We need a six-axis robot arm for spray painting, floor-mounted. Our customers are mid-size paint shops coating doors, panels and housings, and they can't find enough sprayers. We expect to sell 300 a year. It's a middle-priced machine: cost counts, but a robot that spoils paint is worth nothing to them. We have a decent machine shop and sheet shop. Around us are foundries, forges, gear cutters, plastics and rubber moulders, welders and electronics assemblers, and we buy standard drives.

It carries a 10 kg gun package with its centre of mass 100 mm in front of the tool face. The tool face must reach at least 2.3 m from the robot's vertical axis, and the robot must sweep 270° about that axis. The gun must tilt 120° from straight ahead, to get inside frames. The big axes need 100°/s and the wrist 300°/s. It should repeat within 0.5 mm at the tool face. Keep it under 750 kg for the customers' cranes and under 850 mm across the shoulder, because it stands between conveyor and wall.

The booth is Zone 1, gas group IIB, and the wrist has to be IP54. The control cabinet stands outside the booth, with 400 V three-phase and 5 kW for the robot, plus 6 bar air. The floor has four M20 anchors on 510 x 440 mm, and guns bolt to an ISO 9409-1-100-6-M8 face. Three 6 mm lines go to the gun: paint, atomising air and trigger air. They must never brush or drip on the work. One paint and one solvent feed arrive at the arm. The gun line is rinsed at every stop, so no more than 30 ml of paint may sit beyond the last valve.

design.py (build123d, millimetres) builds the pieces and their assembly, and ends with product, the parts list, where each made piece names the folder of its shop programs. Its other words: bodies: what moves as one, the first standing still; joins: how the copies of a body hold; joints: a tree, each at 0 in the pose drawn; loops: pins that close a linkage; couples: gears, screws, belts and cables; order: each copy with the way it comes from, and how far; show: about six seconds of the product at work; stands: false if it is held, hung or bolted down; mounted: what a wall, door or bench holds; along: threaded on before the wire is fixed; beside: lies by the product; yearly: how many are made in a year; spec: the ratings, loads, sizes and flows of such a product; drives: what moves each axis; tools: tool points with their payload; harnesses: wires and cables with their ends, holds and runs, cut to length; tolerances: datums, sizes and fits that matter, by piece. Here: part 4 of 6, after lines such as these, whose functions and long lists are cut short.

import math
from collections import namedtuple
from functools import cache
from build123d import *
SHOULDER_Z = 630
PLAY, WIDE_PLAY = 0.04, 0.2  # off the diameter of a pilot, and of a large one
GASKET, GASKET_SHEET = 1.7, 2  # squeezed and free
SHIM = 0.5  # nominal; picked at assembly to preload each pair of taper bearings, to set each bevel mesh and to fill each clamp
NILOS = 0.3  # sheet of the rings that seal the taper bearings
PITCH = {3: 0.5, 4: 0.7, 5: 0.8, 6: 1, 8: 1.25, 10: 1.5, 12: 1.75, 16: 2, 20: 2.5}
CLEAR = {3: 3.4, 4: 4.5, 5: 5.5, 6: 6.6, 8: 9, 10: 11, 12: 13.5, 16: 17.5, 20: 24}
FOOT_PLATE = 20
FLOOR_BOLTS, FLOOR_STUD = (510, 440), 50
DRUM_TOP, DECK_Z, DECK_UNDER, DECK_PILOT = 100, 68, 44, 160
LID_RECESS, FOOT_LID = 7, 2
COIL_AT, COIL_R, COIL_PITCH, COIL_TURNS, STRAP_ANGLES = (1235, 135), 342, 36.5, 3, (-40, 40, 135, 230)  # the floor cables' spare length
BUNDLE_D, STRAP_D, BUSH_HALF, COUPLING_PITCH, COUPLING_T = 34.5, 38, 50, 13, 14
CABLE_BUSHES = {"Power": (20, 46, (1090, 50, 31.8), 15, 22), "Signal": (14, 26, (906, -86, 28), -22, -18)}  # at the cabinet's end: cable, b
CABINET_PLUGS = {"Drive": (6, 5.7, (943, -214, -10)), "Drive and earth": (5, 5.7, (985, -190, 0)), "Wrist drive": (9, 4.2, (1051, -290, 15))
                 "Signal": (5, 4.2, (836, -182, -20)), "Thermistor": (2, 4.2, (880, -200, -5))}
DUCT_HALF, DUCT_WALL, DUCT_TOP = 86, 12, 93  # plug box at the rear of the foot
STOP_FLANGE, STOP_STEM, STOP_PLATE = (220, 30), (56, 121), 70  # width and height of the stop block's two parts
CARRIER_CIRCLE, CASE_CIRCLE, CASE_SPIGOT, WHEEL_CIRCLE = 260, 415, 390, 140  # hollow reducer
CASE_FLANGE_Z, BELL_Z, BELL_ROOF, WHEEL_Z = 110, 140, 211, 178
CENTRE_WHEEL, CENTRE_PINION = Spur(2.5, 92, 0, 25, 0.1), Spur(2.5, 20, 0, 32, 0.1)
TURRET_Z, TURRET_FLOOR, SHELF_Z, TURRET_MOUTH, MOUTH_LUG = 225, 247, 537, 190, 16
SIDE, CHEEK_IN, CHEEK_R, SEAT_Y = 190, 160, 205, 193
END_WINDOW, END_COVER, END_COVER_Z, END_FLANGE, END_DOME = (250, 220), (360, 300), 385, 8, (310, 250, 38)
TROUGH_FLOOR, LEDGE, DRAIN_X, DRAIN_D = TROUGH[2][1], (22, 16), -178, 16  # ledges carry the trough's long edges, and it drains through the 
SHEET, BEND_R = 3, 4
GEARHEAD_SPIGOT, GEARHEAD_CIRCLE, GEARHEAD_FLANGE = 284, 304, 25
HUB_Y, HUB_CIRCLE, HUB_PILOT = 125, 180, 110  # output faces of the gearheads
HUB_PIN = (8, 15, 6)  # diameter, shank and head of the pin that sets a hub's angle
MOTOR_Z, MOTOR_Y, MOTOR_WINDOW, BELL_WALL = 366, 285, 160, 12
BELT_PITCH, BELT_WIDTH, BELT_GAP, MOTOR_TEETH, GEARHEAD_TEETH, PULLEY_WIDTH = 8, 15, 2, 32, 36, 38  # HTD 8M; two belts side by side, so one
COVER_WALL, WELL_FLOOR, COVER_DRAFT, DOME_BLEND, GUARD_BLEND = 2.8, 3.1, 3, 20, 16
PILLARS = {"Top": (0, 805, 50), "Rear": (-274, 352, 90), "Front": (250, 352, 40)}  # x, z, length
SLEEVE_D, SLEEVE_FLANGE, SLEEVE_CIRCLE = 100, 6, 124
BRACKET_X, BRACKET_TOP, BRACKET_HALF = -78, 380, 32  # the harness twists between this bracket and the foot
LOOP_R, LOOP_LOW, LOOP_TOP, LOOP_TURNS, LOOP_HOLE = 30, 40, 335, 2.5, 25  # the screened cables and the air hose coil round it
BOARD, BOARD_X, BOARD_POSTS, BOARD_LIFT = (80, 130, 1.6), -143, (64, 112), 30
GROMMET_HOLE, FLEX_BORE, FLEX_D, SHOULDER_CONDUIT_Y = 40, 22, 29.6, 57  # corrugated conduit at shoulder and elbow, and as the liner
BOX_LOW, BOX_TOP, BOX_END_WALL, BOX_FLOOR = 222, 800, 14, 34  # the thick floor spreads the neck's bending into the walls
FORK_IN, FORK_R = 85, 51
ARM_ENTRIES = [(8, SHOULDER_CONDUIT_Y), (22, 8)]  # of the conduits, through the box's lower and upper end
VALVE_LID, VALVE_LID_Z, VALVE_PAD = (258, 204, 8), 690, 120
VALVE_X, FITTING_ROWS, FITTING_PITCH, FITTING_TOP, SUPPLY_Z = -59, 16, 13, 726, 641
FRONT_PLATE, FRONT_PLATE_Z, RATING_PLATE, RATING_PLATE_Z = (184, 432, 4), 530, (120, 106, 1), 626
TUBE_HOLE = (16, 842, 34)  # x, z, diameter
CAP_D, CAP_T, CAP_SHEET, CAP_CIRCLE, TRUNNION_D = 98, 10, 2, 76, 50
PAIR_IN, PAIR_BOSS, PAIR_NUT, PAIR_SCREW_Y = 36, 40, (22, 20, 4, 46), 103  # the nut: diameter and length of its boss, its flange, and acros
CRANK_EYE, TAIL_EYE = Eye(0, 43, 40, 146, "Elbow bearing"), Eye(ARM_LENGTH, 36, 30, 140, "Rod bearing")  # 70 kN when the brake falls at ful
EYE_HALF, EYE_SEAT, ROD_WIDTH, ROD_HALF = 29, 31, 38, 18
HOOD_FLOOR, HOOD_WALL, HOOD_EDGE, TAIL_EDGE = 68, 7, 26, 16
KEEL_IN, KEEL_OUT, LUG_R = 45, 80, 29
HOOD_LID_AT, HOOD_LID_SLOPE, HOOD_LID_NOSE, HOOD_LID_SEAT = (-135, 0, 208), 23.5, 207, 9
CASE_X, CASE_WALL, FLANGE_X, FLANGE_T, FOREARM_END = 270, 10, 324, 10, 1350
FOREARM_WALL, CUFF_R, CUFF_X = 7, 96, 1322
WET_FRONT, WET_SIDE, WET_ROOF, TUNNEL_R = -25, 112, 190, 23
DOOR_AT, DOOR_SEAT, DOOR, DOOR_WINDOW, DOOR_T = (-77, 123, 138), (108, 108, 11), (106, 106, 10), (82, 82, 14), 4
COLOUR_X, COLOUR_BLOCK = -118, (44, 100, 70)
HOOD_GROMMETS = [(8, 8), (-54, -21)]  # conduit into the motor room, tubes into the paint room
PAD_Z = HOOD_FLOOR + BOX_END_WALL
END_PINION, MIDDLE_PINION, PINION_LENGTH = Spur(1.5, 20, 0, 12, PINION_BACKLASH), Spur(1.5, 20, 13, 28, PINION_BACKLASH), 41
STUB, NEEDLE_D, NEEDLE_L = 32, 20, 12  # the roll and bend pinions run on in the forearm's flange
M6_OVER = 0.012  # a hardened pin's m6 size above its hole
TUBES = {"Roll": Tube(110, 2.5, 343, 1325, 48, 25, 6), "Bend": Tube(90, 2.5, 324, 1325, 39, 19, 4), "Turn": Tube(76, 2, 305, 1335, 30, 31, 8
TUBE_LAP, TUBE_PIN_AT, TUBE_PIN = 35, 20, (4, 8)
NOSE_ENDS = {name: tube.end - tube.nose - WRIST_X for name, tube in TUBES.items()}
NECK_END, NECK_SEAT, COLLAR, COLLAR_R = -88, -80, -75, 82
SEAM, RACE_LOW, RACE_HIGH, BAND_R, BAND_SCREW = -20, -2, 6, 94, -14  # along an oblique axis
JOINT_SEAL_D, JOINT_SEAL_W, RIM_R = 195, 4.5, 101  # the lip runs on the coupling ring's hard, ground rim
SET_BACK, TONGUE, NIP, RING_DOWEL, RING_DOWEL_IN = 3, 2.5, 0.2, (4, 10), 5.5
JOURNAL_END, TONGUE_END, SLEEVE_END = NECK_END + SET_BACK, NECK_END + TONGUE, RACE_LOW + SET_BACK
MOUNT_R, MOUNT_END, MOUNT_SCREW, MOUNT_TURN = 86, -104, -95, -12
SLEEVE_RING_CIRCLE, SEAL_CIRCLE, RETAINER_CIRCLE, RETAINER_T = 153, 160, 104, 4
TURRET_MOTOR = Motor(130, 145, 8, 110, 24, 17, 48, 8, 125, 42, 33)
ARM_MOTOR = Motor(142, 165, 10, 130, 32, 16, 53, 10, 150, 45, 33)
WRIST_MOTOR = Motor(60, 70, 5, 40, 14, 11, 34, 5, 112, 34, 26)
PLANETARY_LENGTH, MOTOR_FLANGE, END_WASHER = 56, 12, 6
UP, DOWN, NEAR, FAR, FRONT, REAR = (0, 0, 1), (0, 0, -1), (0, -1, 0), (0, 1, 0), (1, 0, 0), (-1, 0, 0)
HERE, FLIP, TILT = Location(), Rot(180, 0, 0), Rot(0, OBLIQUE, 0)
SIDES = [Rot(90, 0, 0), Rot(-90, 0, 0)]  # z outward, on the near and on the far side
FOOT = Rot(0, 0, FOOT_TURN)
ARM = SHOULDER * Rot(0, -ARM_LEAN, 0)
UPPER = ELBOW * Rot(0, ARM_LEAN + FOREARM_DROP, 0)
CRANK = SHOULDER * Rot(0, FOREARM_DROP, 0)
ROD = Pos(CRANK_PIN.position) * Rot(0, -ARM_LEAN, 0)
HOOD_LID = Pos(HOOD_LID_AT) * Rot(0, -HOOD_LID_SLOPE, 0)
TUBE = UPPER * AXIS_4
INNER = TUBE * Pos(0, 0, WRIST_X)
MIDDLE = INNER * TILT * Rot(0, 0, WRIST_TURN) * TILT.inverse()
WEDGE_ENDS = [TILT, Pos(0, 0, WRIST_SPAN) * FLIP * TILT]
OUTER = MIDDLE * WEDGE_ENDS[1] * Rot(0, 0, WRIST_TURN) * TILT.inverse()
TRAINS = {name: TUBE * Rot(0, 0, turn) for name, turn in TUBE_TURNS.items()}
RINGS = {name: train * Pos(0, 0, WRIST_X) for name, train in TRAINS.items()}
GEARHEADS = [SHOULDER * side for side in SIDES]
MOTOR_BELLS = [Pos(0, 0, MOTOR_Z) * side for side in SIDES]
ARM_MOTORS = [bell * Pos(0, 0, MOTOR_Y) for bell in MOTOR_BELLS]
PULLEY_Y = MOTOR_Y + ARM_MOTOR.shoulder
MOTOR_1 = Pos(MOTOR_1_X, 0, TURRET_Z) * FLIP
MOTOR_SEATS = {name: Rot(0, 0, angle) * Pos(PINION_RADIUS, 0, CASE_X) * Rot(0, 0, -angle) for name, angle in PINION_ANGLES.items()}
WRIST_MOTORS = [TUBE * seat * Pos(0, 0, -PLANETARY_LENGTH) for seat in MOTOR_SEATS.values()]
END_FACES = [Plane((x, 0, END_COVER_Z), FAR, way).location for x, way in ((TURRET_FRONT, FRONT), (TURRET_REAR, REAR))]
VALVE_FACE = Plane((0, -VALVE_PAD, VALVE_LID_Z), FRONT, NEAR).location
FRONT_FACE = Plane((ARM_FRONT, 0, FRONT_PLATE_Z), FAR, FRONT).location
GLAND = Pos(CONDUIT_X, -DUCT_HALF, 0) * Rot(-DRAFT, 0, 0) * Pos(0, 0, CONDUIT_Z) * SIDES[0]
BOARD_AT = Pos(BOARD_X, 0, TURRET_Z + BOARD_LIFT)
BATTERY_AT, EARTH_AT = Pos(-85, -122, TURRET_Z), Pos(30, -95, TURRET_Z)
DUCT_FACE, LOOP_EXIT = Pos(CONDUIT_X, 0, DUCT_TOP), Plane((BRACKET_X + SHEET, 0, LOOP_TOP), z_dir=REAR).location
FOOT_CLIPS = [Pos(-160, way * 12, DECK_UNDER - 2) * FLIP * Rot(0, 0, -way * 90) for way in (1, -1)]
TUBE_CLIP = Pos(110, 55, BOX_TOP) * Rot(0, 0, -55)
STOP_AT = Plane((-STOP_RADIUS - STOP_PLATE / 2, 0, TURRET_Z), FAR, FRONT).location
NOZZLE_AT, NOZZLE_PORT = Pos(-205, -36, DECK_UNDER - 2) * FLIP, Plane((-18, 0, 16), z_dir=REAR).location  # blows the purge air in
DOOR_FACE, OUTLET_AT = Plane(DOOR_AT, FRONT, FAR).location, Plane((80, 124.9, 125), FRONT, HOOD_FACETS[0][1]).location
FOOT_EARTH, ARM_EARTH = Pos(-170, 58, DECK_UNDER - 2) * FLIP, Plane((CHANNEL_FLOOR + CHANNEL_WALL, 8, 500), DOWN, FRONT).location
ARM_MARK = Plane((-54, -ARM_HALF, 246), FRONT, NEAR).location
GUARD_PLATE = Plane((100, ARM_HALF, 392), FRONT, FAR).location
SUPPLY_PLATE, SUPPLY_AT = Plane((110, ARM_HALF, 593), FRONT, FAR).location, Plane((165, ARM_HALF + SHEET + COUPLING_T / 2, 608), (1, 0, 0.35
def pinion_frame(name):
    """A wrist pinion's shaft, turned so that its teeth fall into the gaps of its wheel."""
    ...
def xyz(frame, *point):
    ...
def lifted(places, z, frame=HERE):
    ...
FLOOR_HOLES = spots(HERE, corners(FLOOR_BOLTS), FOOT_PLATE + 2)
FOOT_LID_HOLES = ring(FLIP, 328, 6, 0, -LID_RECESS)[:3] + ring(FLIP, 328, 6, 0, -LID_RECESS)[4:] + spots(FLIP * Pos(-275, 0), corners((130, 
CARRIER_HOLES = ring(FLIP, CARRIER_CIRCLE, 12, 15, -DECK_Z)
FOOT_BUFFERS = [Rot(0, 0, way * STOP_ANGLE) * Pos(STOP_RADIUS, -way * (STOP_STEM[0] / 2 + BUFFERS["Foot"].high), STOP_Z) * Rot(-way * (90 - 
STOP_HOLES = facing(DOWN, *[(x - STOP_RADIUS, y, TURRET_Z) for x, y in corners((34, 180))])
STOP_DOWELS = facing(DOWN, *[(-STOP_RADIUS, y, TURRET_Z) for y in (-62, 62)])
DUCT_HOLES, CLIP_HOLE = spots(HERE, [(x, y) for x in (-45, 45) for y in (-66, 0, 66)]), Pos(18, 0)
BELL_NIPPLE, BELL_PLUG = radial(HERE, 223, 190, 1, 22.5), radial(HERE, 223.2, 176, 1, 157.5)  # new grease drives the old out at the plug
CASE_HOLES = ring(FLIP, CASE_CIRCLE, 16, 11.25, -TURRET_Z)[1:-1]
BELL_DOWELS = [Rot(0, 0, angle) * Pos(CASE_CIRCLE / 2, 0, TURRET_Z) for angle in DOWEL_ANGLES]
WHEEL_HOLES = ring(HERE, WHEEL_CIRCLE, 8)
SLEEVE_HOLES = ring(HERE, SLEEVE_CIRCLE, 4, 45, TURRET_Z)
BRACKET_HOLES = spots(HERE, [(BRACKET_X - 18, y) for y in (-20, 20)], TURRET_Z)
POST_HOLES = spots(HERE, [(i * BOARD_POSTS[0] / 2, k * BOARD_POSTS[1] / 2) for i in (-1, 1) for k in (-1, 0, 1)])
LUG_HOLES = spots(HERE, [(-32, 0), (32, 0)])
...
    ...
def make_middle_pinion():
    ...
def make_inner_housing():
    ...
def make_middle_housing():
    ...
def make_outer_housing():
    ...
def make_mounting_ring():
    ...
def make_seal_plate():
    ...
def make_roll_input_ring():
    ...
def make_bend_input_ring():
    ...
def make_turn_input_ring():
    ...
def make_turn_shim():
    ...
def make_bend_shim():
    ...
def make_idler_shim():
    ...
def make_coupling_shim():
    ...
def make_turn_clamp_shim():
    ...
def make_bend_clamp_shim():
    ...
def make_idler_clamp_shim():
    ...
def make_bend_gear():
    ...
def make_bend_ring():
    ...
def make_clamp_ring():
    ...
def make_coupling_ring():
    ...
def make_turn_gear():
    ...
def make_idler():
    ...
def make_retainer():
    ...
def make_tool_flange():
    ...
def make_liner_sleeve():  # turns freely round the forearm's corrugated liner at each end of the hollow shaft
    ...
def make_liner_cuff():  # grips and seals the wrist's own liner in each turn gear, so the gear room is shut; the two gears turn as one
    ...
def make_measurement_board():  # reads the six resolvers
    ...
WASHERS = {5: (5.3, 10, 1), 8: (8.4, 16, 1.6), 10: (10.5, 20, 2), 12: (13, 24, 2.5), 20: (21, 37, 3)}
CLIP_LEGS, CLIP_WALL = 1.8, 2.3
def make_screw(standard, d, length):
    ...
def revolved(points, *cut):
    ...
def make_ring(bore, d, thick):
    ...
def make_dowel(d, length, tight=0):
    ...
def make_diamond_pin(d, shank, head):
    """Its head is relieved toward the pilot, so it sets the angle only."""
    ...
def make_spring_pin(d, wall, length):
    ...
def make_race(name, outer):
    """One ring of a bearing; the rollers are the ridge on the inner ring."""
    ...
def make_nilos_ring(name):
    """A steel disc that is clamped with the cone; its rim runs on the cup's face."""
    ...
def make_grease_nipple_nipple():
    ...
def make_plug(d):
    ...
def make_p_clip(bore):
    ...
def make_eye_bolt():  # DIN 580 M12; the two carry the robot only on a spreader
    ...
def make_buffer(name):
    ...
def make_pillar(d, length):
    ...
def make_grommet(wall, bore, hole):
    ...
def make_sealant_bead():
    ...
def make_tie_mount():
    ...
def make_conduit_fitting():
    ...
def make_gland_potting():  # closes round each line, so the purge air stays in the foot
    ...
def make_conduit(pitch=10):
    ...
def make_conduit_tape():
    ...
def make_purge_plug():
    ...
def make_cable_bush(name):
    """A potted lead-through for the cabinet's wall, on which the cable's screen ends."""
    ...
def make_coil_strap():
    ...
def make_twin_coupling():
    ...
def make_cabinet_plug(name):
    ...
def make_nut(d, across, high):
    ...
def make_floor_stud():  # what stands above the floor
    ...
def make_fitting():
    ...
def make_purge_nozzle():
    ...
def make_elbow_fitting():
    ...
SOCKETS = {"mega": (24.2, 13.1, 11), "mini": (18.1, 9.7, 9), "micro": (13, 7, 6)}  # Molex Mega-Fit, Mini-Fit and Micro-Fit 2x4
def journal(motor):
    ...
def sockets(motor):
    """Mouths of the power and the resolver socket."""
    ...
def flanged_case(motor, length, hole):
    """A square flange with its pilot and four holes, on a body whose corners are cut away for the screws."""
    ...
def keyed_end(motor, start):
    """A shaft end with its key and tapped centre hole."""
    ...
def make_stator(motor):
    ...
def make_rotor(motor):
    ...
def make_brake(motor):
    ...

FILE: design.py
def make_resolver(motor):
    top, radius = -motor.stator - motor.brake, (0.42 if motor is WRIST_MOTOR else 0.34) * motor.square
    return revolved([(0, top - motor.cap), (radius, top - motor.cap, 3), (radius, top), *stepped((journal(motor) + 0.4, top, top - motor.cap + 6)), (0, top - motor.cap + 6)])


def with_sockets(piece, **mouths):
    with BuildPart() as unit:
        add(piece)
        for kind, mouth in mouths.items():
            width, height, depth = SOCKETS[kind]
            add(prism(oblong(width + 3, height + 3, 1), -14, 0, mouth))
            add(mouth * block((-width / 2, width / 2), (-height / 2, height / 2), (-depth, 0)), mode=Mode.SUBTRACT)
    return unit.part


def make_planetary_case():
    with BuildPart() as case:
        add(flanged_case(WRIST_MOTOR, PLANETARY_LENGTH, CLEAR[5]))
        add(rod(24, -46, -18), mode=Mode.SUBTRACT)
    return case.part


def make_planetary_output():
    with BuildPart() as output:
        revolve(outline(stepped((journal(WRIST_MOTOR) + 0.5, -35.5, -45.9), (23, -45.9, -18.1), (journal(WRIST_MOTOR), -18.1, WRIST_MOTOR.shoulder), (0, WRIST_MOTOR.shoulder, -35.5)), Plane.XZ), Axis.Z)
        add(keyed_end(WRIST_MOTOR, WRIST_MOTOR.shoulder))
    return output.part


def make_reducer_carrier():
    return revolved([*stepped((160, DECK_Z, 95), (170, 95, 150), (160, 150, 160)), *stepped((70.02, 160, 130), (76, 130, 118), (70.02, 118, 100), (54, 100, 97), (57.5, 97, DECK_Z + 5),
                                                                                         (DECK_PILOT / 2, DECK_Z + 5, DECK_Z))], *[rod(6, -26, 0, hole) for hole in CARRIER_HOLES])


def make_reducer_case():
    return revolved(stepped((CASE_SPIGOT / 2, 82, CASE_FLANGE_Z), (220, CASE_FLANGE_Z, BELL_Z), (CASE_SPIGOT / 2 - WIDE_PLAY / 2, BELL_Z, 166), (160.05, 166, 150.05), (170.05, 150.05, 94.95),
                            (160.05, 94.95, 82)), *[rod(CLEAR[12] / 2, 0, TURRET_Z, hole) for hole in CASE_HOLES])


def make_reducer_input():
    return revolved(stepped((70, 101, 118.05), (75.5, 118.05, 129.95), (70, 129.95, 162), (80, 162, WHEEL_Z), (60 - PLAY / 2, WHEEL_Z, WHEEL_Z + 6), (53, WHEEL_Z + 6, 101)),
                    *[rod(3, WHEEL_Z - 13, WHEEL_Z, hole) for hole in WHEEL_HOLES])


def make_gearhead_case():
    back = SEAT_Y + GEARHEAD_FLANGE
    return revolved([*stepped((GEARHEAD_SPIGOT / 2 - WIDE_PLAY / 2, 140, SEAT_Y), (162.5, SEAT_Y, back), (140, back, 250)), (60, 268), (50, PULLEY_Y - 6),
                     *stepped((journal(ARM_MOTOR) + 0.02, PULLEY_Y - 6, 280), (32, 280, 255), (journal(ARM_MOTOR) + 0.02, 255, 241), (120.05, 241, 230.05), (130.05, 230.05, 154.95),
                              (120.05, 154.95, 140))], *[rod(CLEAR[10] / 2, 0, GEARHEAD_FLANGE, hole) for hole in GEARHEAD_HOLES])


def make_gearhead_output():
    return revolved(stepped((120, HUB_Y, 155), (130, 155, 230), (120, 230, 240), (journal(ARM_MOTOR) + 1, 240, 199), (0, 199, HUB_Y + 6), (HUB_PILOT / 2, HUB_Y + 6, HUB_Y)),
                    rod((HUB_PIN[0] + PLAY) / 2, 0, HUB_PIN[2] + 0.5, HUB_DOWEL), *[rod(6, 0, 26, hole) for hole in HUB_HOLES])


def make_gearhead_input():
    with BuildPart() as shaft:
        revolve(outline(stepped((journal(ARM_MOTOR), 200, 255.05), (31.5, 255.05, 279.95), (journal(ARM_MOTOR), 279.95, PULLEY_Y), (0, PULLEY_Y, 200)), Plane.XZ), Axis.Z)
        add(keyed_end(ARM_MOTOR, PULLEY_Y))
    return shaft.part


def pulley_radius(teeth):
    return teeth * BELT_PITCH / (2 * math.pi) - 0.69


def make_pulley(teeth, flanged=False):
    r = pulley_radius(teeth)
    rim = [(r + 4, 0, 2), (r, 2, PULLEY_WIDTH - 2), (r + 4, PULLEY_WIDTH - 2, PULLEY_WIDTH)] if flanged else [(r, 0, PULLEY_WIDTH)]
    return revolved(stepped(*rim, (ARM_MOTOR.shaft / 2, PULLEY_WIDTH, 0)), keyway(ARM_MOTOR, 0, PULLEY_WIDTH))


def make_belt():
    span, big, small = SHOULDER_Z - MOTOR_Z, pulley_radius(GEARHEAD_TEETH), pulley_radius(MOTOR_TEETH)
    sin = (big - small) / span
    cos = math.sqrt(1 - sin * sin)
    with BuildPart() as belt:
        for back, mode in ((3, Mode.ADD), (0, Mode.SUBTRACT)):
            a, b = big + back, small + back
            with BuildSketch():
                with BuildLine():
                    top = ThreePointArc((a * cos, -a * sin), (0, a), (-a * cos, -a * sin))
                    low = ThreePointArc((-b * cos, -span - b * sin), (0, -span - b), (b * cos, -span - b * sin))
                    Line(top @ 1, low @ 0)
                    Line(low @ 1, top @ 0)
                make_face()
            extrude(amount=BELT_WIDTH / 2, both=True, mode=mode)
    return belt.part


def make_purge_outlet():
    """Its neck goes through the wall, so the valve blows into the booth and the pressure switch feels the booth's air."""
    with BuildPart() as outlet:
        add(prism(oblong(48, 48, 6), -HOOD_WALL - 40, -HOOD_WALL))
        add(rod(16, -HOOD_WALL, 9))
        add([rod(10, -HOOD_WALL - 18, 9), rod(10, -HOOD_WALL - 40, -HOOD_WALL - 20)], mode=Mode.SUBTRACT)
    return outlet.part


def make_battery():
    with BuildPart() as box:
        extrude(oblong(78, 22, 4), 3)
        extrude(oblong(50, 34, 4), 36)
        with Locations(*LUG_HOLES):
            Hole(CLEAR[5] / 2)
    return box.part


def make_valve_island():
    with BuildPart() as island:
        extrude(outline(ISLAND_EDGE), -24)
        add([prism(oblong(56, FITTING_PITCH - 1.5, 1, (VALVE_X, hole.position.Y)), -56, -24) for hole in FITTING_HOLES[::2]])
        add(prism(oblong(56, 20, 2, (VALVE_X, -50)), -56, -24))
        add([rod(2, -12, 0, hole) for hole in ISLAND_PORTS], mode=Mode.SUBTRACT)
    return island.part


def make_regulator():
    with BuildPart() as regulator:
        extrude(outline(REGULATOR_EDGE), -34)
        add([spun([(0, 0), (12.5, 0), (12.5, 13), (11, 14), (10, 26, 3), (0, 26)], knob) for knob in KNOBS])
        add([rod(2.5, -12, 0, hole) for hole in REGULATOR_HOLES], mode=Mode.SUBTRACT)
    return regulator.part


def make_colour_valves():
    with BuildPart() as valves:
        length, width, high = COLOUR_BLOCK
        extrude(oblong(length, width - 20, 4), high)
        add([rod(11, -width / 2, width / 2, Pos(0, 0, z) * SIDES[0]) for z in (28, 54)])
        add([rod(3, 0, 14, Pos(0, hole.position.Y)) for hole in COLOUR_HOLES], mode=Mode.SUBTRACT)
    return valves.part


# ================================================================ where the copies go
VALVE_LID_AT, FRONT_PLATE_AT = ARM * VALVE_FACE * Pos(0, 0, GASKET), ARM * FRONT_FACE * Pos(0, 0, GASKET)
ISLAND_AT, REGULATOR_AT = lifted([VALVE_LID_AT, FRONT_PLATE_AT], -GASKET)
EARTHS = [EARTH_AT, FOOT * FOOT_EARTH, ARM * ARM_EARTH]
SQUEEZED = Pos(0, 0, (GASKET - GASKET_SHEET) / 2)
CRANK_PIN_AT, ROD_PIN_AT = CRANK * PIN_SIDES[1] * Pos(0, 0, -EYE_SEAT), UPPER * PIN_SIDES[0] * Pos(0, 0, -TAIL_EYE.span / 2)
ELBOW_SHIMS = [*lifted(SIDES, KEEL_OUT, UPPER), CRANK_PIN_AT * Pos(0, 0, CRANK_EYE.span), *lifted(SIDES, PAIR_END, UPPER)]
ROD_SHIMS = [*lifted(PIN_SIDES, EYE_SEAT, UPPER), ROD_PIN_AT * Pos(0, 0, TAIL_EYE.span)]
PULLEYS_AT = lifted(GEARHEADS + MOTOR_BELLS, PULLEY_Y)
PINION_1 = MOTOR_1 * Rot(0, 0, 180 / CENTRE_PINION.teeth)
SHAFT_ENDS = [PINION_1 * Pos(0, 0, TURRET_MOTOR.shoulder + CENTRE_PINION.high), *lifted(PULLEYS_AT, PULLEY_WIDTH), *lifted([ROD_SHIMS[2], ELBOW_SHIMS[2]], SHIM)]
SHAFT_END_BODIES = ["axis 1 rotor", "axis 2 input", "axis 3 input", "axis 2 rotor", "axis 3 rotor", "upper arm", "crank"]
COVER_SEATS = [hole * Pos(0, 0, length + WELL_FLOOR) for name, (_, _, length) in PILLARS.items() for hole in PILLAR_HOLES[name]]
BELL_SEATS = [bell * hole for bell in MOTOR_BELLS for hole in HOLES["Motor bell"][0].places]
HUB_SEATS = lifted(HOLES["Vertical arm"][0].places, 0, ARM)
CAP_SEATS = [ARM * side * hole for side in ARM_FORK for hole in lifted(CAP_HOLES, CAP_T)]
BUFFERS_AT = {"Foot": lifted(FOOT_BUFFERS, 0, FOOT), "Rear": lifted(SHELF_BUFFERS[:1], SHEET), "Front": lifted(SHELF_BUFFERS[1:], SHEET), "Crank": lifted([CRANK_BUFFER], SHEET),
              "Elbow": lifted(ELBOW_BUFFERS, 0, ARM)}
HUBS = [ARM * SIDES[0], CRANK * SIDES[1]]
NIPPLES = BELL_NIPPLE + lifted(ROD_NIPPLES, 0, ROD) + lifted(KEEL_NIPPLES, 0, UPPER) + lifted(CASE_NIPPLE, 0, TUBE)
DRAIN_PLUGS, GREASE_PLUGS = BELL_PLUG + lifted(CASE_PLUG, 0, TUBE), lifted(WRIST_PLUGS, -1.2, MIDDLE)
HOOD_ENTRIES = [UPPER * Pos(x, y, PAD_Z) * FLIP for x, y in HOOD_GROMMETS]
Grommet = namedtuple("Grommet", "wall bore places hole", defaults=(GROMMET_HOLE,))
GROMMETS = {  # those of the conduits seal in a corrugation, and leave the bore open for the purge air
    "Bracket": Grommet(SHEET, 15, [Pos(0, 0, BRACKET_TOP)]),
    "Loop": Grommet(SHEET, 15, [LOOP_EXIT], LOOP_HOLE),
    "Trough": Grommet(SHEET, FLEX_D, TROUGH_HOLES[-1][0]),
    "Conduit": Grommet(BOX_END_WALL, FLEX_D, [ARM * Pos(*ARM_ENTRIES[0], BOX_LOW + BOX_END_WALL) * FLIP, ARM * Pos(*ARM_ENTRIES[1], BOX_TOP - BOX_END_WALL), HOOD_ENTRIES[0],
                                            TUBE * Pos(0, 0, WET_FRONT + BOX_END_WALL) * FLIP]),
    "Hose": Grommet(BOX_END_WALL, 19.5, HOOD_ENTRIES[1:]),
}
TUBE_BUSH = ARM * Pos(TUBE_HOLE[0], -FORK_IN, TUBE_HOLE[1]) * SIDES[0]
TIE_MOUNT = Pos(-90, 0, TROUGH_FLOOR) * FLIP  # the bundle lies along x
Clip = namedtuple("Clip", "bore place")
CLIPS = {"Harness": Clip(15, FOOT * FOOT_CLIPS[0]), "Loop": Clip(15, FOOT * FOOT_CLIPS[1]), "Tube": Clip(12, ARM * TUBE_CLIP)}
LINER_SLEEVES = [TRAINS["Turn"] * Pos(0, 0, CASE_X + 2), RINGS["Turn"] * Pos(0, 0, NOSE_ENDS["Turn"])]
LINER_CUFFS = lifted([INNER, OUTER], JOURNAL_END)
JOINTS_AT = [INNER * TILT, OUTER * TILT]
SLEEVES_AT = [MIDDLE * end for end in WEDGE_ENDS]
BUSHES_AT = {name: Pos(at) * Rot(0, 0, heading) * Rot(-rise, 0, 0) * SIDES[0] for name, (_, _, at, heading, rise) in CABLE_BUSHES.items()}
STRAPS = [Pos(COIL_AT) * Rot(0, 0, angle) * Pos(COIL_R - COIL_PITCH * angle / 360, 0, STRAP_D / 2) * SIDES[1] for angle in STRAP_ANGLES]
PLUGS_AT = {name: Pos(x, y, pitch + 0.6) * Rot(0, 0, heading) * SIDES[0] for name, (_, pitch, (x, y, heading)) in CABINET_PLUGS.items()}
PURGE_PLUG_AT = Pos(1190, 150, 5.5) * Rot(0, 0, 70) * SIDES[0]
COUPLINGS = [Plane((1260, -60, 7), (-0.4, 1, 0), (-1, -0.4, 0)).location, ARM * SUPPLY_AT]  # for air, and for paint and solvent
RING_PINS = lifted([*[RINGS[name] * RING_DOWELS[name][0] for name in TUBES], OUTER * RING_DOWELS["Turn"][0], SLEEVES_AT[0] * SLEEVE_DOWEL[0]], -RING_DOWEL_IN)

# Each bearing: its place, the copy round its outer ring, the copy in its inner ring.
RACES = {
    "Rod bearing": [(ROD * at * Pos(0, 0, EYE_SEAT - NILOS - size.width), "Rod-1", "Rod pin-1") for at, _, size in ROD_EYES[2:]],
    "Elbow bearing": [(UPPER * side * Pos(0, 0, KEEL_OUT - NILOS - 19), "Elbow housing-1", f"Trunnion-{k + 1}") for k, side in enumerate(SIDES)]
    + [(ROD * at * Pos(0, 0, EYE_SEAT - NILOS - size.width), "Rod-1", "Crank pin-1") for at, _, size in ROD_EYES[:2]]
    + [(UPPER * side * Pos(0, 0, PAIR_IN + NILOS + 19) * FLIP, "Elbow housing-1", f"Trunnion-{k + 1}") for k, side in enumerate(SIDES)],
    "Roll tube bearing": [(TUBE * Pos(0, 0, TUBES["Roll"].start) * FLIP, "Forearm-1", "Roll wheel-1")],
    "Bend tube bearing": [(TUBE * Pos(0, 0, TUBES["Bend"].start) * FLIP, "Roll wheel-1", "Bend wheel-1")],
    "Turn tube bearing": [(TUBE * Pos(0, 0, TUBES["Turn"].start) * FLIP, "Bend wheel-1", "Turn wheel-1")],
    "Case bearing": [(TUBE * Pos(0, 0, CASE_X + 2), "Gear case-1", "Turn wheel-1")],
    "Wrist bearing": [(INNER * Pos(0, 0, NECK_END), "Mounting ring-1", "Inner housing-1"),
                      *[(at * Pos(0, 0, RACE_LOW), "Middle housing-1", f"Idler-{k + 1}") for k, at in enumerate(JOINTS_AT)]],
    "Bend gear bearing": [(INNER * Pos(0, 0, NECK_END), "Inner housing-1", "Bend gear-1")],
    "Turn gear bearing": [(INNER * Pos(0, 0, NECK_END), "Bend gear-1", "Turn gear-1"), (OUTER * Pos(0, 0, NECK_END), "Outer housing-1", "Turn gear-2")],
    "Oblique bearing": [(at * Pos(0, 0, RACE_LOW), f"Coupling ring-{k + 1}", "Middle housing-1") for k, at in enumerate(JOINTS_AT)],
}

Screws = namedtuple("Screws", "standard d length bodies places")  # the places are shared evenly among the bodies
CAP, BUTTON, SUNK = "ISO4762", "ISO7380", "ISO10642"
SCREWS = {  # class 10.9, and all but earth and side cover screws are set with sealing thread lock; their names say neither
    "Foot lid screw": Screws(BUTTON, 5, 8, ["foot"], lifted(FOOT_LID_HOLES, FOOT_LID, FOOT)),
    "Clip screw": Screws(BUTTON, 5, 8, ["foot", "foot", "arm"], [clip.place * CLIP_HOLE * Pos(0, 0, CLIP_LEGS) for clip in CLIPS.values()]),
    "Duct lid screw": Screws(BUTTON, 5, 10, ["foot"], lifted(DUCT_HOLES, GASKET + SHEET, FOOT * DUCT_FACE)),
    "Carrier screw": Screws(CAP, 12, 45, ["foot"], lifted(CARRIER_HOLES, DECK_Z - DECK_UNDER, FOOT)),
    "Wheel screw": Screws(CAP, 6, 20, ["axis 1 input"], lifted(WHEEL_HOLES, WHEEL_Z + 11)),
    "Case screw": Screws(CAP, 12, 140, ["turret"], lifted(CASE_HOLES, TURRET_Z - CASE_FLANGE_Z)),
    "Turret motor screw": Screws(CAP, 8, 25, ["turret"], lifted(motor_holes(TURRET_MOTOR, MOTOR_1 * FLIP), MOTOR_FLANGE)),
    "Sleeve screw": Screws(BUTTON, 5, 12, ["turret"], lifted(SLEEVE_HOLES, SLEEVE_FLANGE)),
    "Bracket screw": Screws(BUTTON, 5, 10, ["turret"], lifted(BRACKET_HOLES, SHEET) + lifted(LUG_HOLES, 3, BATTERY_AT)),
    "Board screw": Screws(BUTTON, 4, 8, ["turret"], lifted(POST_HOLES, BOARD[2], BOARD_AT)),
    "Stop screw": Screws(CAP, 16, 50, ["turret"], lifted(STOP_HOLES, STOP_FLANGE[1])),
    "Earth screw": Screws(CAP, 5, 8, ["turret", "foot", "arm"], lifted(EARTHS, 2 * WASHERS[5][2])),
    "Trough screw": Screws(BUTTON, 5, 10, ["turret"], lifted(SHELF_HOLES + LEDGE_HOLES, SHEET)),
    "Gearhead screw": Screws(CAP, 10, 45, ["turret"], [at * hole for at in GEARHEADS for hole in lifted(GEARHEAD_HOLES, GEARHEAD_FLANGE)]),
    "Arm motor screw": Screws(CAP, 10, 25, ["turret"], [at * hole for at in MOTOR_BELLS for hole in HOLES["Motor bell"][1].places]),
    "Bell screw": Screws(CAP, 10, 30, ["turret"], lifted(BELL_SEATS, WASHERS[10][2])),
    "Shaft end screw": Screws(BUTTON, 10, 20, SHAFT_END_BODIES, lifted(SHAFT_ENDS, END_WASHER)),
    "End cover screw": Screws(BUTTON, 6, 16, ["turret"], [at * hole for at in END_FACES for hole in lifted(END_HOLES, END_FLANGE - 1 + GASKET)]),
    "Cover screw": Screws(BUTTON, 8, 20, ["turret"], lifted(COVER_SEATS, WASHERS[8][2])),
    "Crank screw": Screws(CAP, 12, 45, ["crank"], lifted(HOLES["Crank"][0].places, 0, CRANK)),
    "Hub screw": Screws(CAP, 12, 100, ["arm"], lifted(HUB_SEATS, WASHERS[12][2])),
    "Island screw": Screws(SUNK, 4, 16, ["arm"], lifted(ISLAND_HOLES, VALVE_LID[2] - 0.2, VALVE_LID_AT)),
    "Valve lid screw": Screws(BUTTON, 8, 20, ["arm"], lifted(VALVE_LID_HOLES, VALVE_LID[2], VALVE_LID_AT)),
    "Regulator screw": Screws(BUTTON, 5, 12, ["arm"], lifted(REGULATOR_HOLES, FRONT_PLATE[2], FRONT_PLATE_AT)),
    "Front plate screw": Screws(BUTTON, 6, 16, ["arm"], lifted(FRONT_HOLES, FRONT_PLATE[2], FRONT_PLATE_AT)),
    "Pointer screw": Screws(BUTTON, 5, 10, ["arm"], lifted(MARK_HOLES, SHEET, ARM * ARM_MARK) + lifted(GUARD_HOLES, SHEET, ARM * GUARD_PLATE)),
    "Coupling bracket screw": Screws(BUTTON, 5, 10, ["arm"], lifted(SUPPLY_PLATE_HOLES, SHEET, ARM * SUPPLY_PLATE)),
    "Coupling screw": Screws(BUTTON, 4, 20, ["arm"], lifted(COUPLING_HOLES, 0, COUPLINGS[1])),
    "Dress screw": Screws(BUTTON, 8, 10, ["arm"], lifted(DRESS_HOLES, 0, ARM)),
    "Trunnion screw": Screws(BUTTON, 8, 25, ["arm"], lifted(CAP_SEATS[:1], 2) + CAP_SEATS[1:]),
    "Preload screw": Screws(CAP, 12, 70, ["arm"], lifted(ARM_FORK, PAIR_SCREW_Y, ARM)),
    "Valve block screw": Screws(CAP, 6, 25, ["upper arm"], lifted(COLOUR_HOLES, 0, UPPER)),

    "Door screw": Screws(BUTTON, 5, 12, ["upper arm"], lifted(DOOR_HOLES, DOOR_T, UPPER * DOOR_FACE)),
    "Gauge port screw": Screws(BUTTON, 5, 8, ["upper arm"], lifted(GAUGE_PORT, 0, UPPER)),
    "Hood lid screw": Screws(BUTTON, 6, 16, ["upper arm"], lifted(HOOD_LID_HOLES, HOOD_LID_SEAT, UPPER * HOOD_LID)),
    "Wrist motor screw": Screws(CAP, 5, 20, ["upper arm"], lifted(HOLES["Gear case"][2].places, MOTOR_FLANGE, TUBE)),
    "Forearm screw": Screws(CAP, 8, 80, ["upper arm"], lifted(FLANGE_HOLES, FLANGE_X + FLANGE_T, UPPER)),
    "Hump screw": Screws(BUTTON, 6, 8, ["upper arm"], lifted(HUMP_HOLE, 0, UPPER)),
    "Wrist screw": Screws(BUTTON, 8, 25, ["upper arm"], lifted(MOUNT_HOLES, CUFF_R - MOUNT_R, INNER)),
    "Seal plate screw": Screws(SUNK, 4, 12, ["upper arm"], lifted(SEAL_HOLES, RETAINER_T - 0.2, INNER)),
    "Roll ring screw": Screws(CAP, 4, 20, ["inner wrist"], lifted(RING_HOLES["Roll"], RING_GRIP["Roll"], RINGS["Roll"])),
    "Bend ring screw": Screws(CAP, 4, 16, ["bend gear"], lifted(RING_HOLES["Bend"], RING_GRIP["Bend"], RINGS["Bend"])),
    "Turn ring screw": Screws(CAP, 4, 50, ["turn gear"], lifted(RING_HOLES["Turn"], RING_GRIP["Turn"], RINGS["Turn"])),
    "Clamp screw": Screws(CAP, 4, 16, ["middle wrist"], [at * hole for at in SLEEVES_AT for hole in lifted(SLEEVE_RING_HOLES, CLAMP_GRIP)]),
    "Inner band screw": Screws(SUNK, 4, 12, ["inner wrist"], lifted(BAND_HOLES, -0.2, JOINTS_AT[0])),
    "Outer band screw": Screws(SUNK, 4, 12, ["outer wrist"], lifted(BAND_HOLES, -0.2, JOINTS_AT[1])),
    "Retainer screw": Screws(SUNK, 4, 12, ["outer wrist"], lifted(RETAINER_HOLES, RETAINER_T - 0.2, OUTER)),
    "Flange screw": Screws(CAP, 4, 16, ["flange"], lifted(RING_HOLES["Turn"], FLANGE_GRIP, OUTER)),
}


def at_each(places, piece):
    return [place * piece for place in places]


def screws(name):
    return at_each(SCREWS[name].places, make_screw(*SCREWS[name][:3]))


def grommets(name):
    wall, bore, places, hole = GROMMETS[name]
    return at_each(places, make_grommet(wall, bore, hole))


def races(name, outer):
    return at_each([place for place, _, _ in RACES[name]], make_race(name, outer))


def nilos_rings(name):
    return at_each([place for place, _, _ in RACES[name]], make_nilos_ring(name))


TUBE_PINS = [place for name, tube in TUBES.items() for place in lifted(tube_pins(name, tube.start + TUBE_PIN_AT), tube.pin - tube.d / 2, TRAINS[name])]


if __name__ == "__main__":
    assembly = Compound(children=[
        FOOT * make_foot(),  # Foot-1
        FOOT * FLIP * Pos(0, 0, -LID_RECESS) * make_foot_lid(),  # Foot lid-1
        FOOT * GLAND * make_conduit_fitting(),  # Conduit fitting-1
        HERE * make_conduit(),  # Floor conduit-1
        HERE * make_conduit_tape(),  # Conduit tape-1
        FOOT * GLAND * make_gland_potting(),  # Gland potting-1
        *at_each(COUPLINGS, make_twin_coupling()),  # Twin coupling
        *at_each(STRAPS, make_coil_strap()),  # Coil strap
        BUSHES_AT["Power"] * make_cable_bush("Power"),  # Power cable bush-1
        BUSHES_AT["Signal"] * make_cable_bush("Signal"),  # Signal cable bush-1
        PLUGS_AT["Drive"] * make_cabinet_plug("Drive"),  # Drive plug-1
        PLUGS_AT["Drive and earth"] * make_cabinet_plug("Drive and earth"),  # Drive and earth plug-1
        PLUGS_AT["Wrist drive"] * make_cabinet_plug("Wrist drive"),  # Wrist drive plug-1
        PLUGS_AT["Signal"] * make_cabinet_plug("Signal"),  # Signal plug-1
        PLUGS_AT["Thermistor"] * make_cabinet_plug("Thermistor"),  # Thermistor plug-1
        PURGE_PLUG_AT * make_purge_plug(),  # Purge plug-1
        FOOT * GLAND * Pos(0, 0, -DUCT_WALL - 7) * make_nut(50, 57, 7),  # Conduit nut-1
        *at_each(lifted(FLOOR_HOLES, 0, FOOT), make_ring(*WASHERS[20])),  # Floor washer
        *at_each(lifted(FLOOR_HOLES, FLOOR_STUD - FOOT_PLATE - 2, FOOT), make_floor_stud()),  # Floor stud
        *at_each(lifted(FLOOR_HOLES, WASHERS[20][2], FOOT), make_nut(20, 30, 18)),  # Floor nut
        FOOT * DUCT_FACE * SQUEEZED * make_duct_gasket(),  # Duct gasket-1
        FOOT * DUCT_FACE * Pos(0, 0, GASKET) * make_duct_lid(),  # Duct lid-1
        CLIPS["Harness"].place * make_p_clip(CLIPS["Harness"].bore),  # Harness clip-1
        CLIPS["Loop"].place * make_p_clip(CLIPS["Loop"].bore),  # Loop clip-1
        CLIPS["Tube"].place * make_p_clip(CLIPS["Tube"].bore),  # Tube clip-1
        FOOT * NOZZLE_AT * make_purge_nozzle(),  # Purge nozzle-1
        *at_each(BUFFERS_AT["Foot"], make_buffer("Foot")),  # Foot buffer
        *at_each(BUFFERS_AT["Front"], make_buffer("Front")),  # Front buffer
        *at_each(BUFFERS_AT["Rear"], make_buffer("Rear")),  # Rear buffer
        *at_each(BUFFERS_AT["Crank"], make_buffer("Crank")),  # Crank buffer
        *at_each(BUFFERS_AT["Elbow"], make_buffer("Elbow")),  # Elbow buffer
        *at_each(NIPPLES, make_grease_nipple_nipple()),  # Grease nipple
        *at_each(DRAIN_PLUGS, make_plug(10)),  # Drain plug
        *at_each(GREASE_PLUGS, make_plug(6)),  # Grease plug
        FOOT * make_reducer_carrier(),  # Reducer carrier-1
        HERE * make_reducer_case(),  # Reducer case-1
        HERE * make_reducer_input(),  # Reducer input-1
        Pos(0, 0, WHEEL_Z) * make_centre_wheel(),  # Centre wheel-1
        PINION_1 * Pos(0, 0, TURRET_MOTOR.shoulder) * make_centre_pinion(),  # Centre pinion-1
        HERE * make_gear_bell(),  # Gear bell-1
        *at_each(lifted(BELL_DOWELS, -14), make_dowel(10, 24)),  # Bell dowel
        MOTOR_1 * make_stator(TURRET_MOTOR),  # Turret motor stator-1
        PINION_1 * make_rotor(TURRET_MOTOR),  # Turret motor rotor-1
        MOTOR_1 * with_sockets(make_brake(TURRET_MOTOR), mega=sockets(TURRET_MOTOR)[0]),  # Turret motor brake-1
        MOTOR_1 * with_sockets(make_resolver(TURRET_MOTOR), micro=sockets(TURRET_MOTOR)[1]),  # Turret motor resolver-1
        HERE * make_cable_sleeve(),  # Cable sleeve-1
        Pos(0, 0, 88) * make_ring(SLEEVE_D - WIDE_PLAY, 115.2, 9),  # Sleeve seal-1
        HERE * make_harness_bracket(),  # Harness bracket-1
        *at_each(lifted(POST_HOLES, -BOARD_LIFT, BOARD_AT), make_pillar(4, BOARD_LIFT)),  # Board pillar
        BOARD_AT * make_measurement_board(),  # Measurement board-1
        BATTERY_AT * make_battery(),  # Backup battery-1
        HERE * make_turret(),  # Turret-1
        STOP_AT * make_stop_block(),  # Stop block-1
        *at_each(lifted(STOP_DOWELS, -14), make_spring_pin(12, 2.5, 40)),  # Stop dowel
        *at_each([at * Pos(0, 0, z) for at in EARTHS for z in (0, WASHERS[5][2])], make_ring(*WASHERS[5])),  # Earth washer
        HERE * make_trough_plate(),  # Trough plate-1
        *at_each([Pos(0, way * (CHEEK_IN - 1)) for way in (-1, 1)], make_sealant_bead()),  # Sealant bead
        *grommets("Bracket"),  # Bracket grommet
        *grommets("Loop"),  # Loop grommet
        *grommets("Trough"),  # Trough grommet
        *grommets("Conduit"),  # Conduit grommet
        *grommets("Hose"),  # Hose grommet
        *at_each([EYE_HOLES[0], EYE_HOLES[1] * Rot(0, 0, 65)], make_eye_bolt()),  # Lifting eye
        *at_each([at * SQUEEZED for at in END_FACES], make_end_gasket()),  # End gasket
        *at_each(lifted(END_FACES, GASKET), make_end_cover()),  # End cover
        *at_each(GEARHEADS, make_gearhead_case()),  # Gearhead case
        *at_each(HUBS, make_gearhead_output()),  # Gearhead output
        *at_each([hub * HUB_DOWEL * Pos(0, 0, -HUB_PIN[1]) for hub in HUBS], make_diamond_pin(*HUB_PIN)),  # Hub dowel
        *at_each(GEARHEADS, make_gearhead_input()),  # Gearhead input
        *at_each(MOTOR_BELLS, make_motor_bell()),  # Motor bell
        *at_each(ARM_MOTORS, make_stator(ARM_MOTOR)),  # Arm motor stator
        *at_each(ARM_MOTORS, make_rotor(ARM_MOTOR)),  # Arm motor rotor
        *at_each(ARM_MOTORS, with_sockets(make_brake(ARM_MOTOR), mega=sockets(ARM_MOTOR)[0])),  # Arm motor brake
        *at_each(ARM_MOTORS, with_sockets(make_resolver(ARM_MOTOR), micro=sockets(ARM_MOTOR)[1])),  # Arm motor resolver
        *at_each(PULLEYS_AT[:2], make_pulley(GEARHEAD_TEETH)),  # Gearhead pulley
        *at_each(PULLEYS_AT[2:], make_pulley(MOTOR_TEETH, flanged=True)),  # Motor pulley
        *at_each([Plane((0, way * (PULLEY_Y + PULLEY_WIDTH / 2 + step * (BELT_WIDTH + BELT_GAP) / 2), SHOULDER_Z), FRONT, NEAR).location for step in (-1, 1) for way in (-1, 1)], make_belt()),  # Toothed belt
        *at_each(SHAFT_ENDS[:-1], make_ring(10.5, 38, END_WASHER)),  # Shaft end washer
        SHAFT_ENDS[-1] * make_ring(10.5, 50, END_WASHER),  # Crank pin washer-1
        *at_each(BELL_SEATS, make_ring(*WASHERS[10])),  # Bell washer
        *at_each(PILLAR_HOLES["Top"], make_pillar(8, PILLARS["Top"][2])),  # Top pillar
        *at_each(PILLAR_HOLES["Rear"], make_pillar(8, PILLARS["Rear"][2])),  # Rear pillar
        *at_each(PILLAR_HOLES["Front"], make_pillar(8, PILLARS["Front"][2])),  # Front pillar
        HERE * make_near_cover(),  # Near cover-1
        HERE * make_far_cover(),  # Far cover-1
        *at_each(COVER_SEATS, make_ring(*WASHERS[8])),  # Cover washer
        ARM * make_vertical_arm(),  # Vertical arm-1
        *at_each(HUB_SEATS, make_ring(*WASHERS[12])),  # Hub washer
        TUBE_BUSH * make_ring(16.5, TUBE_HOLE[2] + 0.2, 10),  # Tube bush-1
        TIE_MOUNT * make_tie_mount(),  # Tie mount-1
        ARM * VALVE_FACE * SQUEEZED * make_valve_gasket(),  # Valve gasket-1
        VALVE_LID_AT * make_valve_lid(),  # Valve lid-1
        ISLAND_AT * SQUEEZED * make_island_gasket(),  # Island gasket-1
        ISLAND_AT * make_valve_island(),  # Valve island-1
        *at_each(lifted(FITTING_HOLES, VALVE_LID[2], VALVE_LID_AT), make_fitting()),  # Pilot fitting
        *at_each(lifted(SUPPLY_HOLE, VALVE_LID[2], VALVE_LID_AT), make_elbow_fitting()),  # Air fitting
        ARM * FRONT_FACE * SQUEEZED * make_front_gasket(),  # Front gasket-1
        FRONT_PLATE_AT * make_front_plate(),  # Front plate-1
        FRONT_PLATE_AT * Pos(0, RATING_PLATE_Z - FRONT_PLATE_Z, FRONT_PLATE[2]) * make_rating_plate(),  # Rating plate-1
        REGULATOR_AT * SQUEEZED * make_regulator_gasket(),  # Regulator gasket-1
        REGULATOR_AT * make_regulator(),  # Air regulator-1
        *at_each(lifted(KNOBS, FRONT_PLATE[2], FRONT_PLATE_AT), make_nut(25, 32, 7)),  # Panel nut
        ARM * ARM_MARK * make_zero_pointer(),  # Zero pointer-1
        CAP_SEATS[0] * make_zero_plate(),  # Zero plate-1
        ARM * GUARD_PLATE * make_hose_guard(),  # Hose guard-1
        ARM * SUPPLY_PLATE * make_coupling_bracket(),  # Coupling bracket-1
        *at_each(lifted(ARM_FORK, 0, ARM), make_trunnion()),  # Trunnion
        *at_each(lifted(ARM_FORK, 0, ARM), make_trunnion_nut()),  # Trunnion nut
        *at_each(lifted(ARM_FORK, TRUNNION_FACE, ARM), make_trunnion_cap()),  # Trunnion cap
        CRANK * make_crank(),  # Crank-1
        ROD * make_rod(),  # Rod-1
        CRANK_PIN_AT * make_crank_pin(),  # Crank pin-1
        ROD_PIN_AT * make_rod_pin(),  # Rod pin-1
        *at_each(ELBOW_SHIMS, make_ring(40.1, 49.9, SHIM)),  # Elbow shim
        *at_each(ROD_SHIMS, make_ring(30.1, 41.9, SHIM)),  # Rod shim
        UPPER * make_elbow_housing(),  # Elbow housing-1
        UPPER * HOOD_LID * SQUEEZED * make_hood_gasket(),  # Hood gasket-1
        UPPER * HOOD_LID * make_hood_lid(),  # Hood lid-1
        UPPER * Pos(COLOUR_X, 0, PAD_Z) * make_colour_valves(),  # Colour valve block-1
        UPPER * DOOR_FACE * make_paint_door(),  # Paint door-1
        UPPER * OUTLET_AT * make_purge_outlet(),  # Purge outlet-1
        UPPER * OUTLET_AT * make_nut(32, 36, 6),  # Outlet nut-1
        TUBE * make_gear_case(),  # Gear case-1
        *at_each(lifted(FLANGE_DOWELS, CASE_X - 8, UPPER), make_dowel(8, 70)),  # Forearm dowel
        *at_each(WRIST_MOTORS[::2], make_stator(WRIST_MOTOR)),  # Wrist motor stator
        *at_each(WRIST_MOTORS[::2], make_rotor(WRIST_MOTOR)),  # Wrist motor rotor
        *at_each(WRIST_MOTORS[::2], make_brake(WRIST_MOTOR)),  # Wrist motor brake
        *at_each(WRIST_MOTORS[::2], with_sockets(make_resolver(WRIST_MOTOR), mini=sockets(WRIST_MOTOR)[0], micro=sockets(WRIST_MOTOR)[1])),  # Wrist motor resolver
        *at_each(lifted([MOTOR_SEATS["Roll"], MOTOR_SEATS["Turn"]], 0, TUBE), make_planetary_case()),  # Wrist planetary case
        *at_each([pinion_frame("Roll"), pinion_frame("Turn")], make_planetary_output()),  # Wrist planetary output
        WRIST_MOTORS[1] * make_stator(WRIST_MOTOR),  # Bend motor stator-1
        WRIST_MOTORS[1] * make_rotor(WRIST_MOTOR),  # Bend motor rotor-1
        WRIST_MOTORS[1] * make_brake(WRIST_MOTOR),  # Bend motor brake-1
        WRIST_MOTORS[1] * with_sockets(make_resolver(WRIST_MOTOR), mini=sockets(WRIST_MOTOR)[0], micro=sockets(WRIST_MOTOR)[1]),  # Bend motor resolver-1
        TUBE * MOTOR_SEATS["Bend"] * make_planetary_case(),  # Bend planetary case-1
        pinion_frame("Bend") * make_planetary_output(),  # Bend planetary output-1
        *at_each([pinion_frame("Roll") * Pos(0, 0, WRIST_MOTOR.shoulder + PINION_LENGTH) * FLIP, pinion_frame("Turn") * Pos(0, 0, WRIST_MOTOR.shoulder)], make_end_pinion()),  # End pinion
        pinion_frame("Bend") * Pos(0, 0, WRIST_MOTOR.shoulder) * make_middle_pinion(),  # Middle pinion-1
        *at_each(lifted([pinion_frame("Roll"), pinion_frame("Bend")], WRIST_MOTOR.reach + 0.5), make_dowel(WRIST_MOTOR.shaft, STUB, M6_OVER)),  # Pinion stub
        *at_each(lifted(NEEDLE_SEATS, 0.5, TUBE), make_ring(WRIST_MOTOR.shaft + PLAY, NEEDLE_D, NEEDLE_L)),  # Needle bearing
        TRAINS["Roll"] * make_roll_wheel(),  # Roll wheel-1
        TRAINS["Bend"] * make_bend_wheel(),  # Bend wheel-1
        TRAINS["Turn"] * make_turn_wheel(),  # Turn wheel-1
        TRAINS["Roll"] * make_roll_tube(),  # Roll tube-1
        TRAINS["Bend"] * make_bend_tube(),  # Bend tube-1
        TRAINS["Turn"] * make_turn_tube(),  # Turn tube-1
        *at_each(TUBE_PINS, make_dowel(*TUBE_PIN)),  # Tube pin
        TUBE * make_roll_guide(),  # Roll guide-1
        TUBE * make_bend_guide(),  # Bend guide-1
        TUBE * make_turn_guide(),  # Turn guide-1
        UPPER * make_forearm(),  # Forearm-1
        INNER * make_mounting_ring(),  # Mounting ring-1
        INNER * make_seal_plate(),  # Seal plate-1
        INNER * Pos(0, 0, NECK_SEAT + 0.5) * make_ring(135, 142.2, 3.5),  # Wrist seal-1
        RINGS["Roll"] * make_roll_input_ring(),  # Roll input ring-1
        RINGS["Bend"] * make_bend_input_ring(),  # Bend input ring-1
        RINGS["Turn"] * make_turn_input_ring(),  # Turn input ring-1
        INNER * make_inner_housing(),  # Inner housing-1
        RINGS["Bend"] * make_bend_gear(),  # Bend gear-1
        *at_each([INNER, OUTER], make_turn_gear()),  # Turn gear
        *at_each(JOINTS_AT, make_coupling_ring()),  # Coupling ring
        *at_each(lifted(SLEEVES_AT, RACE_HIGH + SHIM - JOINT_SEAL_W), make_ring(2 * BAND_R, JOINT_SEAL_D + 0.2, JOINT_SEAL_W)),  # Joint seal
        *at_each(lifted([INNER, OUTER], NECK_SEAT), make_turn_shim()),  # Turn shim
        INNER * Pos(0, 0, NECK_SEAT) * make_bend_shim(),  # Bend shim-1
        *at_each(lifted(JOINTS_AT, RACE_HIGH), make_idler_shim()),  # Idler shim
        *at_each(lifted(SLEEVES_AT, RACE_HIGH), make_coupling_shim()),  # Coupling shim
        INNER * Pos(0, 0, NECK_END - SHIM) * make_turn_clamp_shim(),  # Turn clamp shim-1
        INNER * Pos(0, 0, NECK_END - SHIM) * make_bend_clamp_shim(),  # Bend clamp shim-1
        *at_each(lifted(SLEEVES_AT, RACE_LOW - SHIM), make_idler_clamp_shim()),  # Idler clamp shim
        *at_each(RING_PINS, make_dowel(*RING_DOWEL, M6_OVER)),  # Ring dowel
        *at_each(JOINTS_AT, make_idler()),  # Idler
        MIDDLE * make_middle_housing(),  # Middle housing-1
        SLEEVES_AT[0] * make_bend_ring(),  # Bend ring-1
        SLEEVES_AT[1] * make_clamp_ring(),  # Clamp ring-1
        OUTER * make_outer_housing(),  # Outer housing-1
        OUTER * make_retainer(),  # Retainer-1
        OUTER * Pos(0, 0, NECK_END - RETAINER_T) * make_ring(75, 82.2, 3.5),  # Flange seal-1
        OUTER * make_tool_flange(),  # Tool flange-1
        *at_each(LINER_SLEEVES, make_liner_sleeve()),  # Liner sleeve
        *at_each(LINER_CUFFS, make_liner_cuff()),  # Liner cuff
        *nilos_rings("Rod bearing"),  # Rod bearing seal
        *nilos_rings("Elbow bearing"),  # Elbow bearing seal
        *races("Rod bearing", outer=True),  # Rod bearing outer ring
        *races("Rod bearing", outer=False),  # Rod bearing inner ring
        *races("Elbow bearing", outer=True),  # Elbow bearing outer ring
        *races("Elbow bearing", outer=False),  # Elbow bearing inner ring
        *races("Roll tube bearing", outer=True),  # Roll tube bearing outer ring
        *races("Roll tube bearing", outer=False),  # Roll tube bearing inner ring
        *races("Bend tube bearing", outer=True),  # Bend tube bearing outer ring
        *races("Bend tube bearing", outer=False),  # Bend tube bearing inner ring
        *races("Turn tube bearing", outer=True),  # Turn tube bearing outer ring
        *races("Turn tube bearing", outer=False),  # Turn tube bearing inner ring
        *races("Case bearing", outer=True),  # Case bearing outer ring
        *races("Case bearing", outer=False),  # Case bearing inner ring
        *races("Wrist bearing", outer=True),  # Wrist bearing outer ring
        *races("Wrist bearing", outer=False),  # Wrist bearing inner ring
        *races("Bend gear bearing", outer=True),  # Bend gear bearing outer ring
        *races("Bend gear bearing", outer=False),  # Bend gear bearing inner ring
        *races("Turn gear bearing", outer=True),  # Turn gear bearing outer ring
        *races("Turn gear bearing", outer=False),  # Turn gear bearing inner ring
        *races("Oblique bearing", outer=True),  # Oblique bearing outer ring
        *races("Oblique bearing", outer=False),  # Oblique bearing inner ring
        *screws("Foot lid screw"),  # Foot lid screw
        *screws("Clip screw"),  # Clip screw
        *screws("Duct lid screw"),  # Duct lid screw
        *screws("Carrier screw"),  # Carrier screw
        *screws("Wheel screw"),  # Wheel screw
        *screws("Case screw"),  # Case screw
        *screws("Turret motor screw"),  # Turret motor screw
        *screws("Sleeve screw"),  # Sleeve screw
        *screws("Bracket screw"),  # Bracket screw
        *screws("Board screw"),  # Board screw
        *screws("Stop screw"),  # Stop screw
        *screws("Earth screw"),  # Earth screw
        *screws("Trough screw"),  # Trough screw
        *screws("Gearhead screw"),  # Gearhead screw
        *screws("Arm motor screw"),  # Arm motor screw
        *screws("Bell screw"),  # Bell screw
        *screws("Shaft end screw"),  # Shaft end screw
        *screws("End cover screw"),  # End cover screw
        *screws("Cover screw"),  # Cover screw
        *screws("Crank screw"),  # Crank screw
        *screws("Hub screw"),  # Hub screw
        *screws("Island screw"),  # Island screw
        *screws("Valve lid screw"),  # Valve lid screw
        *screws("Regulator screw"),  # Regulator screw
        *screws("Front plate screw"),  # Front plate screw
        *screws("Pointer screw"),  # Pointer screw
        *screws("Coupling bracket screw"),  # Coupling bracket screw
        *screws("Coupling screw"),  # Coupling screw
        *screws("Dress screw"),  # Dress screw
        *screws("Trunnion screw"),  # Trunnion screw
        *screws("Preload screw"),  # Preload screw
        *screws("Valve block screw"),  # Valve block screw
        *screws("Door screw"),  # Door screw

        *screws("Gauge port screw"),  # Gauge port screw
        *screws("Hood lid screw"),  # Hood lid screw
        *screws("Wrist motor screw"),  # Wrist motor screw
        *screws("Forearm screw"),  # Forearm screw
        *screws("Hump screw"),  # Hump screw
        *screws("Wrist screw"),  # Wrist screw
        *screws("Seal plate screw"),  # Seal plate screw
        *screws("Roll ring screw"),  # Roll ring screw
        *screws("Bend ring screw"),  # Bend ring screw
        *screws("Turn ring screw"),  # Turn ring screw
        *screws("Clamp screw"),  # Clamp screw
        *screws("Inner band screw"),  # Inner band screw
        *screws("Outer band screw"),  # Outer band screw
        *screws("Retainer screw"),  # Retainer screw
        *screws("Flange screw"),  # Flange screw
    ])


# ================================================================ the product
def way(frame, direction=UP):
    return [round(v, 6) for v in (frame * Pos(direction)).position - frame.position]


def copies(name, *numbers):
    return [f"{name}-{k}" for k in numbers]


def every(name, count):
    return copies(name, *range(1, count + 1))


def one(*names, k=1):
    return [f"{name}-{k}" for name in names]


def bearing(name, k=1):
    return one(f"{name} outer ring", f"{name} inner ring", k=k)


def motor(name, k=1):
    return one(f"{name} motor stator", f"{name} motor rotor", f"{name} motor brake", f"{name} motor resolver", k=k)


WRIST_UNITS = [("Wrist", 1), ("Bend", 1), ("Wrist", 2)]  # the motors of axes 4 to 6


def wrist_unit(axis):
    """A wrist motor's four parts, then the case and the output of its gearhead."""
    name, k = WRIST_UNITS[axis - 4]
    return motor(name, k) + one(f"{name} planetary case", f"{name} planetary output", k=k)


def threads(places, d, depth, male=False, pitch=None):
    return [{"male": male, "d": d, "pitch": pitch or PITCH[d], "from": xyz(at), "to": xyz(at, 0, 0, -depth)} for at in places]


def made(material, finish, *names):
    return {name: {"folder": name.lower().replace(" ", "_"), "material": material, "finish": finish,
                   "threads": [thread for holes in HOLES.get(name, []) if holes.kind == "tap" for thread in threads(holes.places, holes.d, holes.depth)]} for name in names}


def unit(sold_as, finish, parts, material="steel"):
    """Pieces that are sold as one: name to grams, or to grams and threads."""
    parts = {name: entry if isinstance(entry, tuple) else (entry, []) for name, entry in parts.items()}
    return {name: {"bought": sold_as, "material": material, "finish": finish, "grams": grams, "threads": holes} for name, (grams, holes) in parts.items()}


ORANGE, BLACK, GREY, FOOT_GREY = "#e36f28 paint", "#20272b paint", "#7f8b8c paint", "#2f3735 paint"
